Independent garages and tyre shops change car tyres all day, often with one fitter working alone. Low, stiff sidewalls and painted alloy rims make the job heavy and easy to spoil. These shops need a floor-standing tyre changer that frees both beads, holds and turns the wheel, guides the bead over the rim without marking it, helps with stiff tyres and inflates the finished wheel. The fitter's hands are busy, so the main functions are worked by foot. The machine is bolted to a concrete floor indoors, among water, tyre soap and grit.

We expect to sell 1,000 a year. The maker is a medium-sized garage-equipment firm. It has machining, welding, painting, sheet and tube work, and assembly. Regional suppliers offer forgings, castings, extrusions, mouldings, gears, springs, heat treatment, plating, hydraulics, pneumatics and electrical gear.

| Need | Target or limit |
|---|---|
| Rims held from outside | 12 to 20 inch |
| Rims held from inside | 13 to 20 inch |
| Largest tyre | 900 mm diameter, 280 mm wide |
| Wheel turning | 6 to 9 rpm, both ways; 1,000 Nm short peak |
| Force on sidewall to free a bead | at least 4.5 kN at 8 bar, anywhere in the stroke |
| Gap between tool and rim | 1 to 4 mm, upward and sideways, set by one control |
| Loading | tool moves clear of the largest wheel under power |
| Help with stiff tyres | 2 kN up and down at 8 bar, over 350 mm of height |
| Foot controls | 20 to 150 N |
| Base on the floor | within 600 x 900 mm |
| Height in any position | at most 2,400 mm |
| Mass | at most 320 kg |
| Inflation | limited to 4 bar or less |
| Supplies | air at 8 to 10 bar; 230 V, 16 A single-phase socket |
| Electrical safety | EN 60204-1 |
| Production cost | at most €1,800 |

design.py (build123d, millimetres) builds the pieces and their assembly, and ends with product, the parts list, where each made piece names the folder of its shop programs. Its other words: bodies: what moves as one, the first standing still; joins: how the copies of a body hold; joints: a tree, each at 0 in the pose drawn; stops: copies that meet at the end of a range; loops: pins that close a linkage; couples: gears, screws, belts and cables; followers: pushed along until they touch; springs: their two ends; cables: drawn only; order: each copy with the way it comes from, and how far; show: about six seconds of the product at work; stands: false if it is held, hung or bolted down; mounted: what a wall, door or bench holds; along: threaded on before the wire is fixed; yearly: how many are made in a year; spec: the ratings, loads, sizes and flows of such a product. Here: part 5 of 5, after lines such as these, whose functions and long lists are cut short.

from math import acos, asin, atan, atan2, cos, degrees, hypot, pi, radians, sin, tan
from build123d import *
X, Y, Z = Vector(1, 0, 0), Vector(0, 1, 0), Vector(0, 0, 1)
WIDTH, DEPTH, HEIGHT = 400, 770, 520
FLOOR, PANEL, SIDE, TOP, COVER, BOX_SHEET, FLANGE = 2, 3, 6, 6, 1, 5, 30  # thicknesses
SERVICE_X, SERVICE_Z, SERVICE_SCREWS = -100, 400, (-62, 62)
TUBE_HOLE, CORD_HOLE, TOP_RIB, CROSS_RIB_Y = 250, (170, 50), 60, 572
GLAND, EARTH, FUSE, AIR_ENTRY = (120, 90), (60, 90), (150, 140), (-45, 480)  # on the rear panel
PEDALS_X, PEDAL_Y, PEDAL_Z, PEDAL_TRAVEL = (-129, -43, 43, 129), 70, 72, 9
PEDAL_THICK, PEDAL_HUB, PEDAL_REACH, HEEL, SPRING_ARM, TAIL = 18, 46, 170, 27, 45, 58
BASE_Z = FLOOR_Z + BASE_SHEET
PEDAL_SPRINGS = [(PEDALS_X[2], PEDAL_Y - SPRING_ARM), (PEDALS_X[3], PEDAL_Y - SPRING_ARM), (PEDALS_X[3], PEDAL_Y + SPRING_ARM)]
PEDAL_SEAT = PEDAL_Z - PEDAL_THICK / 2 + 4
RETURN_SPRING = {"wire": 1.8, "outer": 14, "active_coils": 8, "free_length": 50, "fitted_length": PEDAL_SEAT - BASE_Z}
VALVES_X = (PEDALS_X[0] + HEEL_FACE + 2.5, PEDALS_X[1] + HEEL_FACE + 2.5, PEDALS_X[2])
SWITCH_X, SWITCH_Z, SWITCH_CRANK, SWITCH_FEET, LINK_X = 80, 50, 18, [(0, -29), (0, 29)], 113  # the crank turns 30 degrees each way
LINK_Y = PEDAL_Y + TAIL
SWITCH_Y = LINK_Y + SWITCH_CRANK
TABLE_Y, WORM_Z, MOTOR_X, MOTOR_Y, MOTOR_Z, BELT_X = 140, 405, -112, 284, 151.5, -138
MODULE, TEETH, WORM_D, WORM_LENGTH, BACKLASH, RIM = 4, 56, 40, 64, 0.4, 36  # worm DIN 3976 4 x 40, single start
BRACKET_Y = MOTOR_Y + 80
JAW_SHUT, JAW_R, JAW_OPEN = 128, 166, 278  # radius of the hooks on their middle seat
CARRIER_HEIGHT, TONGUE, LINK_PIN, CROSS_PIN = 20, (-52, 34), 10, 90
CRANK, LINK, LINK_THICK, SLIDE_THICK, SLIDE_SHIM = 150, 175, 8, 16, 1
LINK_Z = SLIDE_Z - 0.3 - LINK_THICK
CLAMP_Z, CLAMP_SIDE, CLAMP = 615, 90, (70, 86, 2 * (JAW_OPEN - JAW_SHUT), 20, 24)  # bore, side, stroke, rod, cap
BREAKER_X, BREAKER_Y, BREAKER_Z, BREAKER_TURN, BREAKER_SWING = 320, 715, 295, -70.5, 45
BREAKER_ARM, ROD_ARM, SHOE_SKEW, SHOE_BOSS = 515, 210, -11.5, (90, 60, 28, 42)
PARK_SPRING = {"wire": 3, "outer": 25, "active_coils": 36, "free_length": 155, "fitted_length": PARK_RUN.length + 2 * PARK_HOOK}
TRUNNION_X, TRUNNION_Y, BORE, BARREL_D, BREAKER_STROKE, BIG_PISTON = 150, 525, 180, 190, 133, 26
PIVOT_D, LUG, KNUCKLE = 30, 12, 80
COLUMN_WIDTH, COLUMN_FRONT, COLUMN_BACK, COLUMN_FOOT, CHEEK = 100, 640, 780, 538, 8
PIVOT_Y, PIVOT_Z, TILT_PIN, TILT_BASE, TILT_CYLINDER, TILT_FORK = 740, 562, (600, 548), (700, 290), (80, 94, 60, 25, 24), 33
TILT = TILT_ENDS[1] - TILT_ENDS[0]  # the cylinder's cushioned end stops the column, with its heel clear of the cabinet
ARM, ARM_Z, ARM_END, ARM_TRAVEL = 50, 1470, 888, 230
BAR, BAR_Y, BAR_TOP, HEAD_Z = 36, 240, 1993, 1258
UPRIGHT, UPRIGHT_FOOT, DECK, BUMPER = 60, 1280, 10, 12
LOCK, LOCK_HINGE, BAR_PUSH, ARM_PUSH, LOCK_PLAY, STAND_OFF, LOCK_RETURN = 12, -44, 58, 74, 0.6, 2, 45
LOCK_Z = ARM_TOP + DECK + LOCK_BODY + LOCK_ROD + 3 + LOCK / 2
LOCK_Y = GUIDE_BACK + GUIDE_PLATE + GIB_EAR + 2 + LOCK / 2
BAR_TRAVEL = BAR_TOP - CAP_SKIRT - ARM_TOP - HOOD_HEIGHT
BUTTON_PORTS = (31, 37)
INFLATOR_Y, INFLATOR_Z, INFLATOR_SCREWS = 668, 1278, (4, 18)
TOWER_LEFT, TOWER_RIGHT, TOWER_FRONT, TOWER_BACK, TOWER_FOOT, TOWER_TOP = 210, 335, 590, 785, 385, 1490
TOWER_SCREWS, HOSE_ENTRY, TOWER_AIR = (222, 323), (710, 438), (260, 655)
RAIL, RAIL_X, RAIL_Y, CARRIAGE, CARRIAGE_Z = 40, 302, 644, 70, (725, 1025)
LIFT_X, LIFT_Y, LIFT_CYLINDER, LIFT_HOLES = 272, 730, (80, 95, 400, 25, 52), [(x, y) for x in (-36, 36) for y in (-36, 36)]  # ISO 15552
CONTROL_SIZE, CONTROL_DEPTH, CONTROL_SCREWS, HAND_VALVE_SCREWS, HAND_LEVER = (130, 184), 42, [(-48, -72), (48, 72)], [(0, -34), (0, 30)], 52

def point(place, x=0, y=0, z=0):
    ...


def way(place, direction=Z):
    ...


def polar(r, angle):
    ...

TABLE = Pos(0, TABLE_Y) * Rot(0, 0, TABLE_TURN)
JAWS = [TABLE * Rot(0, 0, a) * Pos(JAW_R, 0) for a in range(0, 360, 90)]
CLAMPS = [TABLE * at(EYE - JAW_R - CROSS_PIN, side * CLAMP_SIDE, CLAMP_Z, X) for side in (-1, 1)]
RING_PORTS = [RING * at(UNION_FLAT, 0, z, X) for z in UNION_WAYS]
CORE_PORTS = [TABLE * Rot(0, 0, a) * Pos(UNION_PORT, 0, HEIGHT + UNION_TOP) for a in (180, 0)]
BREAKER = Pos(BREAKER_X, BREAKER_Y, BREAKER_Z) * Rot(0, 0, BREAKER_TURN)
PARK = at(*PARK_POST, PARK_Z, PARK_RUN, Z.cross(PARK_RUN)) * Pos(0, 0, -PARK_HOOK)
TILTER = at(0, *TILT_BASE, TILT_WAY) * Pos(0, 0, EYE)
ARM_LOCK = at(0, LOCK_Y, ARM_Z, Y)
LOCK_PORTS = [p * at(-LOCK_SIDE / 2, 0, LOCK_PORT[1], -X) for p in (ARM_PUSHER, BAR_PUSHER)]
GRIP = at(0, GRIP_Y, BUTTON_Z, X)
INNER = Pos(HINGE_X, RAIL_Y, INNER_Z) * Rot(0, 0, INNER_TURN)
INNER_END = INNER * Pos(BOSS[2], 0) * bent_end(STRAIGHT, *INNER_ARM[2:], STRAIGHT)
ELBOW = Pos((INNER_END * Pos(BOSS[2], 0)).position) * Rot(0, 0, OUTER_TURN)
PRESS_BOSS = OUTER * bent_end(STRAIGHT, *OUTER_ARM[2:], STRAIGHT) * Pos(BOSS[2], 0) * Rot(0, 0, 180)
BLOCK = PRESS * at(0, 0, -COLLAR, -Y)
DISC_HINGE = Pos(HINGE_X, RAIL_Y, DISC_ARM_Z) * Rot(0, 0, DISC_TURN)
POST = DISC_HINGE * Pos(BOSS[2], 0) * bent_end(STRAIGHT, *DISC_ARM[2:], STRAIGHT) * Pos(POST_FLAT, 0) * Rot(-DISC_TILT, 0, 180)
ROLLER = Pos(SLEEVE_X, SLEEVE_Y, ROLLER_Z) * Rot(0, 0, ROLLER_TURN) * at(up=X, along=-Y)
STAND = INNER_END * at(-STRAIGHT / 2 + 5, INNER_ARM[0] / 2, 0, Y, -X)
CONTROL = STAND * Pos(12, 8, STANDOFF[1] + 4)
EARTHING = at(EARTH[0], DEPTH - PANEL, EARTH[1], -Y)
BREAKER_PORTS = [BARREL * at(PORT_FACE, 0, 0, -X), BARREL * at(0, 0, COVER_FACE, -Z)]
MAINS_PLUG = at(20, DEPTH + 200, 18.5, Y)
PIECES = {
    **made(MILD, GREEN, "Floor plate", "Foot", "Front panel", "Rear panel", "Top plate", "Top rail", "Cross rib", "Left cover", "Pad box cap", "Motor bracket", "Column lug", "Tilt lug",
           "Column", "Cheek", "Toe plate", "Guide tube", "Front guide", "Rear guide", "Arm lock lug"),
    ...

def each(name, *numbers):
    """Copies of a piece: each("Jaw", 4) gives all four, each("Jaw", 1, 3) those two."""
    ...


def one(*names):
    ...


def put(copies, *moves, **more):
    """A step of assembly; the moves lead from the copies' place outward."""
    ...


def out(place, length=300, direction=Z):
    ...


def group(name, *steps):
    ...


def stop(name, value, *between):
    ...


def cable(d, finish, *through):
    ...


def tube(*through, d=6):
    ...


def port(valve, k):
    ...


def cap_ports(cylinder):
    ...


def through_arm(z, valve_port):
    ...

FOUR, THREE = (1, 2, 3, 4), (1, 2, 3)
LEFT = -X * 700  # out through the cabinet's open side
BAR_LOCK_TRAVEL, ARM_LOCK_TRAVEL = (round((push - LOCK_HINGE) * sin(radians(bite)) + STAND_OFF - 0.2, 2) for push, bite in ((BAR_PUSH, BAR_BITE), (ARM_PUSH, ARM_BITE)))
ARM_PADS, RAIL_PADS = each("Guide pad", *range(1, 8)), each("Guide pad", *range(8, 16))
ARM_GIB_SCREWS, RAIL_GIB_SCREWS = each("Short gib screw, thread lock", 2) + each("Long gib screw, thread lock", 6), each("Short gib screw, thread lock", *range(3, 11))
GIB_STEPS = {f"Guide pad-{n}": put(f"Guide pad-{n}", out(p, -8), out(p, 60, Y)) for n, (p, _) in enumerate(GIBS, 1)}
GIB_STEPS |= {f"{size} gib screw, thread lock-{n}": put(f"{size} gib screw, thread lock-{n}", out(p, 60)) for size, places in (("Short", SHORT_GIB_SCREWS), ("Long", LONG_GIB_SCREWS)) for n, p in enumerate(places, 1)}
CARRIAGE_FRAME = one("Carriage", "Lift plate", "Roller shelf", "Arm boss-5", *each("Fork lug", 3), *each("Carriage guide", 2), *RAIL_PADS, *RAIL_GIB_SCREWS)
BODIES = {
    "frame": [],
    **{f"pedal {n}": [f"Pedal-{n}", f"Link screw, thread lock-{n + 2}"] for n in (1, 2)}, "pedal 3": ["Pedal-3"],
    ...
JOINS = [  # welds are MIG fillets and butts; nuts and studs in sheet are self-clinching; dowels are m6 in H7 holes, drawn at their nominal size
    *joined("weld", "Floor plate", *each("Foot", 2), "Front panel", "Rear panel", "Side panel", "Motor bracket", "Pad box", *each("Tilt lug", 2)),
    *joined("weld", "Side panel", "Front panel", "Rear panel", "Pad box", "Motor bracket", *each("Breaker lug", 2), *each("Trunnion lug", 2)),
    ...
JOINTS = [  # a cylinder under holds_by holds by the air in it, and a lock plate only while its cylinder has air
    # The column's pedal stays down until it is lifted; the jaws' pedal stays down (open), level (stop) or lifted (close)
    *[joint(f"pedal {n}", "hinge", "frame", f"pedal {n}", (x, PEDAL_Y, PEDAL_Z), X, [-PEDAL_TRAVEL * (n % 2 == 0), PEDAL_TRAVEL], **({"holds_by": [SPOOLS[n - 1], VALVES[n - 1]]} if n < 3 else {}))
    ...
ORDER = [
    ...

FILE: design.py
    group("table", put("Table"), put("Hub", -Z * 50), put(each("Carrier", 4), Z * 60), put(each("Slide shim", 4), -Z * 120), put(each("Slide", 2), -Z * 120), put("@slide 1", -Z * 120), put("@slide 2", -Z * 120),
          put(each("Slide screw, thread lock", 4), -Z * 180), put("@linkage", -Z * 120), put("Hub circlip", -Z * 120), put(each("Link sleeve", 4), -Z * 120), put(each("Link bolt, thread lock", 4), -Z * 180),
          *[put(f"@jaw {n}", Z * 60) for n in FOUR], put(each("Jaw screw", 4), Z * 100),
          *[put([f"Clamp cylinder-{n}", f"Clamp rod-{n}"], out(TABLE, 500 * side, Y)) for n, side in ((1, -1), (2, 1))], put(each("Cross bar clip", 4), -Z * 80)),
    put("@table", Z * 200), put("Centre washer", Z * 150), put("Centre screw, thread lock", Z * 150),
    group("column", put("Column"), put("Cheek-1", -X * 30), put("Cheek-2", X * 30), put("Toe plate", -Y * 120), put("Guide tube", Z * 30), put("Front guide", -Y * 30), put("Rear guide", Y * 30),
          put(each("Arm lock lug", 2), Y * 30), put(["Lock cylinder", "Lock piston"], -Y * 7.5, -X * 150), put(each("Arm lock screw", 2), Y * 80), put("Lock fitting", -X * 100),
          put("Arm roller", -Y * 60), put("Roller axle", X * 180), put("Axle nut", -X * 60), *[GIB_STEPS[name] for name in ARM_PADS + ARM_GIB_SCREWS], put("Inflator", -X * 80), put(each("Inflator screw", 2), -X * 100)),

    put("@column", Z * 320), put("Column pin", -X * 400), put("Pivot washer-5", X * 600), put("Pivot nut, thread lock-5", X * 600), put(each("Spacer", 4, 5), -Y * 120, Z * 1600),
    put("Tilt pin", -X * 450), put(each("Tilt clip", 2), -Y * 100, Z * 1600),
    group("handle", put("Handle"), put(["Button valve", "Button"], -Y * 100)),
    group("tool arm", put("Upright"), put("Tool arm", Y * 30), put("Gusset", Y * 40, -Z * 200), put("Buffer lug", -X * 30), put("Lower guide", -Z * 30), put("Upper guide", Z * 30), put(each("Bar lock lug", 2), Z * 30),
          put("Arm buffer, thread lock", Y * 40), put(["Lock cylinder-2", "Lock piston-2"], Z * 80), put(each("Bar lock screw", 2), Z * 100), put("Bar lock plate", Z * 40), put("Lock pin-2", -X * 90),
          put("Bar adjuster", Z * 60), put("Adjuster nut-2", Z * 60), put("Arm grommet", -X * 40), put("Hood", Z * 120), put(each("Hood screw", 2), -X * 40), put("Lock fitting-2", -X * 40),
          put("@handle", -Y * 100), put(each("Handle screw", 2), -Y * 130), put("Tool bar", Z * 420), put("Bar gib screw, thread lock", Y * 40, -Z * 100), put("Bumper", -Z * 60),
          put("Mounting head", -Z * 60), put("Head screw, thread lock", -Z * 100), put("Head insert", -Z * 60), put(each("Liner screw", 3, 4), -Z * 60),
          put("Head set screw, thread lock", -X * 130), put("Head set screw, thread lock-2", X * 130),
          put("Bar spring", Z * 480), put("Spring plate", Z * 30), put("Cap", Z * 80), put("Cap washer", Z * 60), put("Cap screw, thread lock", Z * 60)),
    put("@tool arm", -Y * 1100), put("Arm lock plate", Y * 80), put("Lock pin", -X * 400), put("Arm adjuster", Y * 100), put("Adjuster nut", Y * 100),
    put("Return spring-4", Y * 100), put("Spring screw, thread lock", Y * 100), put("Arm stop, thread lock", -X * 400),
    group("carriage", put("Carriage"), put(each("Fork lug", 3), X * 50), put("Roller shelf", X * 100), put("Lift plate", Y * 50), put("Arm boss-5", out(ROLLER, -100, X)),
          put("Carriage guide", -Z * 50), put("Carriage guide-2", Z * 50), *[GIB_STEPS[name] for name in RAIL_PADS + RAIL_GIB_SCREWS], put("Rail", Z * 800)),
    group("lift cylinder", put(["Lift cylinder", "Lift rod"]), put("Lift nut", Z * 60)),
    group("tower", put("Tower"), put("Tower foot", -Z * 30), put("Tower top", Z * 30), put("Tower mount", -X * 50), put("Mount flange", -X * 50), put("@carriage", X * 200), put(each("Rail bolt", 2), -Z * 60), put(each("Rail screw", 2), Z * 60),
          put("@lift cylinder", Z * 5, X * 300, aside={name: [0, 0, 60] for name in CARRIAGE_FRAME}),
          put(each("Lift bolt", 4), -Z * 60), put("Lift nut-2", Z * 40, Y * 150), put("Tower cover", Y * 150), put(each("Tower screw", 4), Y * 40), put("Hose grommet", X * 40), put("Foot grommet", -Z * 40)),
    put("@tower", Y * 500), put(each("Side bolt", 2), -X * 30, -Y * 155, LEFT), put(each("Mount bolt", 2), Z * 1600), put(each("Mount nut", 2), -Z * 70, LEFT),
    group("disc arm", put("Disc arm"), put("Arm boss-4", out(DISC_HINGE, -80, X)), put("Disc post", out(POST, -80, X)), put("Disc", out(POST, -100)), put("Disc washer", out(POST, -100)), put("Disc bolt, thread lock", out(POST, -100))),
    put("@disc arm", X * 500), put("Pivot bolt-4", -Z * 140, X * 500), put("Pivot washer-4", Z * 40, Y * 400), put("Pivot nut, thread lock-4", Z * 40, Y * 400),
    group("inner arm", put("Inner arm"), put("Arm boss-1", out(INNER, -80, X)), put("Arm boss-2", out(INNER_END, 80, X)), put("Standoff", out(STAND, 80)), put("Control plate", out(STAND, 80)),
          put(["Hand valve", "Hand lever"], out(STAND, 80)), put(each("Hand valve screw", 2), out(STAND, 140)), put("Control box", out(STAND, 160)), put(each("Control screw", 2), out(STAND, -400))),
    put("@inner arm", X * 400), put("Pivot bolt-2", Z * 1200), put("Pivot washer-2", -Z * 27, Y * 400), put("Pivot nut, thread lock-2", -Z * 24, Y * 400),
    put("Roller bar", out(ROLLER, -900)), put("End knob", out(ROLLER, -300)), *[put(name, out(ROLLER, 900)) for name in ("Roller", "Roller washer", "Roller bolt, thread lock")],
    group("outer arm", put("Elbow plate"), put(each("Fork lug", 4, 5), out(ELBOW, -50, X)), put("Outer arm", out(ELBOW, 80, X)), put("Arm boss-3", out(PRESS_BOSS, -80, X)),
          put("Press shaft", -Z * 160), put("Press washer", Z * 60), put("Dome nut", Z * 60), put("Press block", -Z * 100), put("Block washer", out(BLOCK, 400)), put("Block screw, thread lock", out(BLOCK, 400))),
    put("@outer arm", -Y * 700), put("Pivot bolt-3", Z * 1200), put("Pivot washer-3", -Z * 40, X * 300), put("Pivot nut, thread lock-3", -Z * 40, X * 300),
    put("Air service unit", Y * 200), put(each("Service screw", 2), Y * 200), put(each("Service nut", 2), -Y * 40, LEFT), put("Cable gland", Y * 200), put("Gland nut", -Y * 60, LEFT),
    put("Circuit breaker", -Y * 60, LEFT), put("Panel nut", Y * 200), put("Mains plug", Y * 100),
    put("Earth stud", Y * 200), *[put(name, -Y * 60, LEFT) for name in ("Earth washer", "Earth nut", "Earth terminal", "Earth terminal-2", "Earth nut-2")],
    put("Left cover", -X * 300), put(each("Cover screw", 4), -X * 300),
]

AIR_OUTLET = "frame", (SERVICE_X + 75, DEPTH + 30, SERVICE_Z + 32), X
CORD_ENTRY = "frame", (GLAND[0], DEPTH - 12, GLAND[1]), -Y
EARTH_LUGS = [("frame", point(EARTHING, *polar(18, a), 6.7), way(EARTHING, Vector(polar(1, a)))) for a in (0, 90)]
SUPPLY_LOOP = [("frame", (40, DEPTH + 80, 445), Y), ("frame", (0, DEPTH + 125, 470), (-1, 0, 0.3)), ("frame", (AIR_ENTRY[0], DEPTH + 80, AIR_ENTRY[1]), -Y)]  # bends of 5 d at least
LIFT_PORT_X, LIFT_BEND = LIFT_X - 20, 34
LIFT_LOOP = [("frame", (LIFT_PORT_X, RAIL_Y + 28 - LIFT_BEND + y, HOSE_ENTRY[1] + 38 + z), heading) for y, z, heading in ((LIFT_BEND, 0, Z), (0, LIFT_BEND, -Y), (-LIFT_BEND, 0, -Z))]
# The clamp cylinders travel with jaw 3, so their rear ports are fed through a coiled PU tube and their front ones through a loop
COIL_R, COIL_START, COIL_PITCH, COIL_TURNS, LOOP_X = 25, 80, 32, 3, 150
COIL = [TABLE * Pos(-COIL_START - COIL_PITCH * k / 4, 0, CLAMP_Z) * Rot(90 * k, 0, 0) for k in range(4 * COIL_TURNS + 1)]
CLAMP_COIL = [("table" if k < len(COIL) / 2 else "jaw 3", point(p, z=-COIL_R), way(p, (-COIL_PITCH, 2 * pi * COIL_R, 0))) for k, p in enumerate(COIL)]
CLAMP_LOOP = [("table", point(p, z=-COIL_R), way(p, X)) for p in (TABLE * Pos(LOOP_X, 0, CLAMP_Z) * Rot(0, -90 * k, 0) for k in range(4))]

CABLES = [
    cable(20, "black rubber", ("inner arm", point(CONTROL, 40, -85, CONTROL_DEPTH / 2), -Z), ("frame", (716, 470, 680), (0.15, 0, -1)), ("frame", (850, 520, 470), -Z),
          ("frame", (715, 600, 185), (-1, 0.5, 0)), ("frame", (573, 700, 361), (-1, 0, 0.8)), ("frame", (TOWER_RIGHT - 8, *HOSE_ENTRY), -X)),  # a sleeve round the hand valve's three tubes
    cable(9, "#6b2a20 rubber", ("column", (-87, INFLATOR_Y - 38, INFLATOR_Z - 52), -Z), ("column", (-134, 640, 1100), -Z), ("column", (-70, 700, 900), (0.3, 0.6, -1)),
          ("frame", (SERVICE_X + 3, DEPTH + 30, SERVICE_Z + 66), -Z)),
    cable(9, "black rubber", ("column", (-56, INFLATOR_Y + 25, INFLATOR_Z), Y), ("column", (-60, 715, 1000), -Z), ("column", (-60, 745, 820), Y), ("column", (-60, 770, 1200), Z)),  # the inflator's hose to the tyre
    # Mains cord 3 x 1.5 through the circuit breaker to the switch, motor lead with four cores, and earth wires
    cable(9, "black rubber", ("frame", MAINS_PLUG.position, -Y), ("frame", (GLAND[0], DEPTH + 24, GLAND[1]), -Y), CORD_ENTRY,
          ("frame", (FUSE[0] - 7, DEPTH - 80, FUSE[1] - 20), Z), ("frame", (FUSE[0] - 7, DEPTH - PANEL - 32, FUSE[1]), Y)),

    cable(9, "black rubber", ("frame", (FUSE[0] + 7, DEPTH - PANEL - 32, FUSE[1]), -Y), ("frame", (CORD_HOLE[0], BRACKET_Y + 30, CORD_HOLE[1] + 2), -Y), ("frame", (CORD_HOLE[0], BRACKET_Y - 20, CORD_HOLE[1] + 2), -Y),
          ("frame", (SWITCH_X + 12, 230, SWITCH_Z), -Y), ("frame", (SWITCH_X + 12, SWITCH_Y + 22, SWITCH_Z), -Y)),

    cable(9, "black rubber", ("frame", (SWITCH_X, SWITCH_Y, SWITCH_Z + 22), Z), ("frame", (60, 195, MOTOR_Z + 70), (0, 0.6, 1)), ("frame", (MOTOR_X + 150, MOTOR_Y, MOTOR_Z + 95), -X)),
    cable(3, "yellow rubber", EARTH_LUGS[0], (*CORD_ENTRY[:2], Y)),
    cable(3, "yellow rubber", EARTH_LUGS[1], ("frame", (100, 520, 110), -Y), ("frame", (105, BRACKET_Y + 20, 250), (-0.3, -1, 0.5)), ("frame", (MOTOR_X + 150, MOTOR_Y + 25, MOTOR_Z + 100), -X)),
    cable(3, "yellow rubber", EARTH_LUGS[1], ("frame", (CORD_HOLE[0], BRACKET_Y + 30, CORD_HOLE[1] - 5), -Y), ("frame", (CORD_HOLE[0], BRACKET_Y - 20, CORD_HOLE[1] - 5), -Y),
          ("frame", (SWITCH_X, 230, BASE_Z + 8), -Y), ("frame", (SWITCH_X, SWITCH_Y + 33, BASE_Z + 6), -Y)),
    # Air tubes for the supply, and from the pedal valves to column, jaws and breaker; tubes that share an end meet in a tee
    tube(AIR_OUTLET, *SUPPLY_LOOP, ("frame", (AIR_ENTRY[0], DEPTH, AIR_ENTRY[1]), -Y), ("frame", (-170, 660, 400), (-0.3, -1, -0.6)), ("frame", (-185, 300, 200), -Y), ("frame", port(0, 1), -Z), d=8),
    *[tube(("frame", port(n, 1), Z), ("frame", port(n + 1, 1), -Z), d=8) for n in (0, 1)],
    *[tube(("frame", port(0, 2 * k), Z), ("frame", (-172, 330, 170 + 12 * k), Y), ("frame", (-172, 640, 240 + 60 * k), Y), ("tilt cylinder", point(TILTER, -TILT_CYLINDER[1] / 2, 0, z), X))
      for k, z in enumerate(cap_ports(TILT_CYLINDER))],
    *[tube(("frame", port(1, 2 * k), Z), ("frame", (150 - 8 * k, 100, 370), Z), ("frame", (145 - 8 * k, 215, 470), Y), ("frame", (50, TUBE_HOLE + 8 * k, 470), -X),
           ("frame", (4 - 8 * k, TUBE_HOLE, HEIGHT), Z), ("frame", point(p, z=14), way(p, -Z))) for k, p in enumerate(RING_PORTS)],
    *[tube(("table", point(elbow_place, 16, 0, 10), way(elbow_place, X)), *slack,
           ("jaw 3", point(p, across * CLAMP[1] / 2, -20, z), way(p, -X * across)))
      for elbow_place, slack, z in zip(CORE_PORTS, (CLAMP_COIL, CLAMP_LOOP), cap_ports(CLAMP)) for across, p in zip((1, -1), CLAMPS)],
    *[tube(("frame", port(2, 2 * k), Z), *[("frame", place, Y) for place in route], ("breaker cylinder", point(p, z=14), way(p, -Z)), d=8)
      for k, (p, route) in enumerate(zip(BREAKER_PORTS, ([(110, 200, 290)], [(0, 215, 300), (-100, 390, 300), (-160, 490, 300)])))],
    # Air tubes to the button, the two locks and the helper
    tube(AIR_OUTLET, ("frame", (SERVICE_X + 120, DEPTH + 60, SERVICE_Z + 120), Z), ("column", (30, COLUMN_BACK + 12, 900), Z), ("column", (60, ARM_END + 200, ARM_Z - 120), (0, 0.6, 1)),
         *through_arm(-2.5, BUTTON_PORTS[0]), d=4),
    tube(("tool arm", point(GRIP, BUTTON_PORTS[1], 0, -9), -X), ("tool arm", (-UPRIGHT, BAR_Y, ARM_Z + 15), (0, 1, 0.3)),
         ("tool arm", point(LOCK_PORTS[1], z=14), X), d=4),
    tube(("column", point(LOCK_PORTS[0], z=14), -X), ("column", (-70, LOCK_Y, ARM_Z - 110), Y), ("column", (0, ARM_END + 180, ARM_Z - 130), (0, 0.6, 1)), *through_arm(2.5, BUTTON_PORTS[1]), d=4),
    *[tube(("frame", (TOWER_RIGHT - 8, *HOSE_ENTRY), -Y), ("frame", (RAIL_X - 12, RAIL_Y + 30, HOSE_ENTRY[1]), -X), *route,
           ("frame", (LIFT_PORT_X, LIFT_Y - LIFT_CYLINDER[1] / 2, TOWER_FOOT + LUG + z), Y)) for z, route in zip(cap_ports(LIFT_CYLINDER), (LIFT_LOOP, LIFT_LOOP[:1]))],
    tube(AIR_OUTLET, ("frame", (SERVICE_X + 160, DEPTH + 40, SERVICE_Z), X), ("frame", (150, DEPTH + 40, 366), X), ("frame", (TOWER_AIR[0], 700, 362), -Y),
         ("frame", (*TOWER_AIR, TOWER_FOOT), Z), ("frame", (RAIL_X, RAIL_Y + 28, HOSE_ENTRY[1] - 8), X), ("frame", (TOWER_RIGHT - 8, *HOSE_ENTRY), Y)),
]

product = {
    "name": "Tyre changer with tilting column and helper arm",
    "yearly": 1000,
    "pieces": PIECES,
    "bodies": BODIES,
    "joins": JOINS,
    "joints": JOINTS,
    "stops": [
        *[stop(f"pedal {n}", PEDAL_TRAVEL, f"Pedal-{n}", "Pedal plate") for n in FOUR],
        stop("jaws", JAW_SHUT - JAW_R, "Carrier", "Table"), stop("jaws", JAW_OPEN - JAW_R, "Clamp rod", "Clamp cylinder"),
        stop("breaker stroke", 0, "Breaker piston", "Breaker cover"), stop("breaker stroke", BREAKER_STROKE, "Breaker piston", "Breaker head"), stop("breaker", BREAKER_SWING, "Rod pin", "Rod washer"),
        stop("tilt", 0, "Cheek", "Top plate"), stop("tilt", TILT, "Tilt rod", "Tilt cylinder"),
        stop("reach", 0, "Arm stop, thread lock", "Arm lock plate"), stop("reach", ARM_TRAVEL, "Arm buffer, thread lock", "Front guide"),
        *[stop(f"{lock.lower()} lock plate.slide", end, pin, f"{lock} lock lug") for lock, pin in (("Arm", "Lock pin-1"), ("Bar", "Lock pin-2")) for end in (0, STAND_OFF)],
        stop("head", 0, "Bumper", "Lower guide"), stop("head", BAR_TRAVEL, "Cap", "Hood"),
    ],
    "loops": [
        *[{"between": [f"spool {n}", f"pedal {n}"], "type": "slot", "along": [0, 0, 1], "at": [x, PEDAL_Y, PEDAL_Z - HEEL], "axis": [1, 0, 0]} for n, x in zip((1, 2), VALVES_X)],
        {"between": ["switch link", "switch"], "at": [LINK_X + 2.5, LINK_Y, SWITCH_Z], "axis": [1, 0, 0]},
        *[{"between": [f"link {n}", f"jaw {n}"], "at": point(p, LINK_PIN, 0, LINK_Z + LINK_THICK / 2), "axis": [0, 0, 1]} for n, p in zip(FOUR, JAWS)],
        *[{"between": [f"clamp rod {n}", "jaw 1"], "at": point(JAWS[0], CROSS_PIN, side * CLAMP_SIDE, CLAMP_Z), "axis": way(TABLE, Y)} for n, side in ((1, -1), (2, 1))],
        {"between": ["rod pin", "breaker arm"], "at": point(BREAKER, ROD_ARM), "axis": [0, 0, 1]},
        {"between": ["tilt rod", "column"], "at": [0, *TILT_PIN], "axis": [1, 0, 0]},
    ],
    "couples": [
        {"follows": "worm", "drive": "motor", "between": one("Large pulley", "Small pulley"), "belt": "Belt-1"},
        {"follows": "table", "drive": "worm", "ratio": -1 / TEETH, "between": one("Worm wheel", "Worm")},
    ],
    "followers": [
        {"joint": "spool 3", "between": one("Breaker spool", "Pedal-3"), "toward": -1},
        {"joint": "arm lock plate.turn", "between": one("Arm adjuster", "Lock piston-1"), "toward": -1},
        {"joint": "bar lock plate.turn", "between": one("Bar adjuster", "Lock piston-2"), "toward": -1},
    ],
    "springs": [
        *[{"copy": f"Return spring-{k + 1}", "from": ["frame", [x, y, BASE_Z]], "to": [f"pedal {min(k + 3, 4)}", [x, y, PEDAL_SEAT]]} for k, (x, y) in enumerate(PEDAL_SPRINGS)],
        {"copy": "Return spring-4", "from": ["arm lock plate", point(ARM_LOCK, 0, LOCK_RETURN, LOCK / 2)], "to": ["column", point(ARM_LOCK, 0, LOCK_RETURN, LOCK / 2 + RETURN_SPRING["fitted_length"])]},
        {"copy": "Park spring-1", "from": ["frame", point(PARK)], "to": ["breaker arm", point(PARK, z=PARK_SPRING["fitted_length"])]},
        {"copy": "Bar spring-1", "from": ["bar lock plate", [0, BAR_Y, LOCK_Z + LOCK / 2]], "to": ["tool bar", [0, BAR_Y, BAR_TOP]]},
    ],
    "cables": CABLES,
    "order": ORDER,
    "show": [
        {"move": {"breaker stroke": BREAKER_STROKE, "breaker": 30}, "seconds": 0.7}, {"move": {"pedal 3": PEDAL_TRAVEL, "breaker stroke": 0, "breaker": 0}, "seconds": 0.7},
        {"move": {"pedal 3": 0, "breaker stroke": BREAKER_STROKE, "breaker": 0, "pedal 2": PEDAL_TRAVEL, "jaws": 70, "elbow": 15, "reach": 130}, "seconds": 1},
        {"move": {"pedal 2": 0, "head": 230}, "seconds": 0.8},
        {"move": {"button": 8, "arm lock": ARM_LOCK_TRAVEL, "bar lock": BAR_LOCK_TRAVEL, "arm lock plate.slide": STAND_OFF, "bar lock plate.slide": STAND_OFF,
                  "reach": 130 + STAND_OFF, "head": 230 - STAND_OFF, "pedal 4": PEDAL_TRAVEL}, "seconds": 0.3},
        {"move": {"motor": 36000}, "seconds": 2.5, "steady": True},
        {"move": {"pedal 4": 0, "pedal 1": PEDAL_TRAVEL, "tilt": TILT, "lift": 250}, "seconds": 1.3},
    ],
    "stands": False,
    "mounted": each("Foot", 2),
    "spec": {
        "size": [None, None, 2020], "grams": 317000, "volts": 230, "watts": 1100,
        "loads": [{"joint": "table", "newton_metres": 1100}, {"in": "Breaker barrel-1", "bar": 10}],
        "flows": [{"of": "air", "bar": 10, "in": point(p, z=-7), "out": point(q, z=-7), "bore": 2.5} for p, q in zip(RING_PORTS, CORE_PORTS)],
    },
}
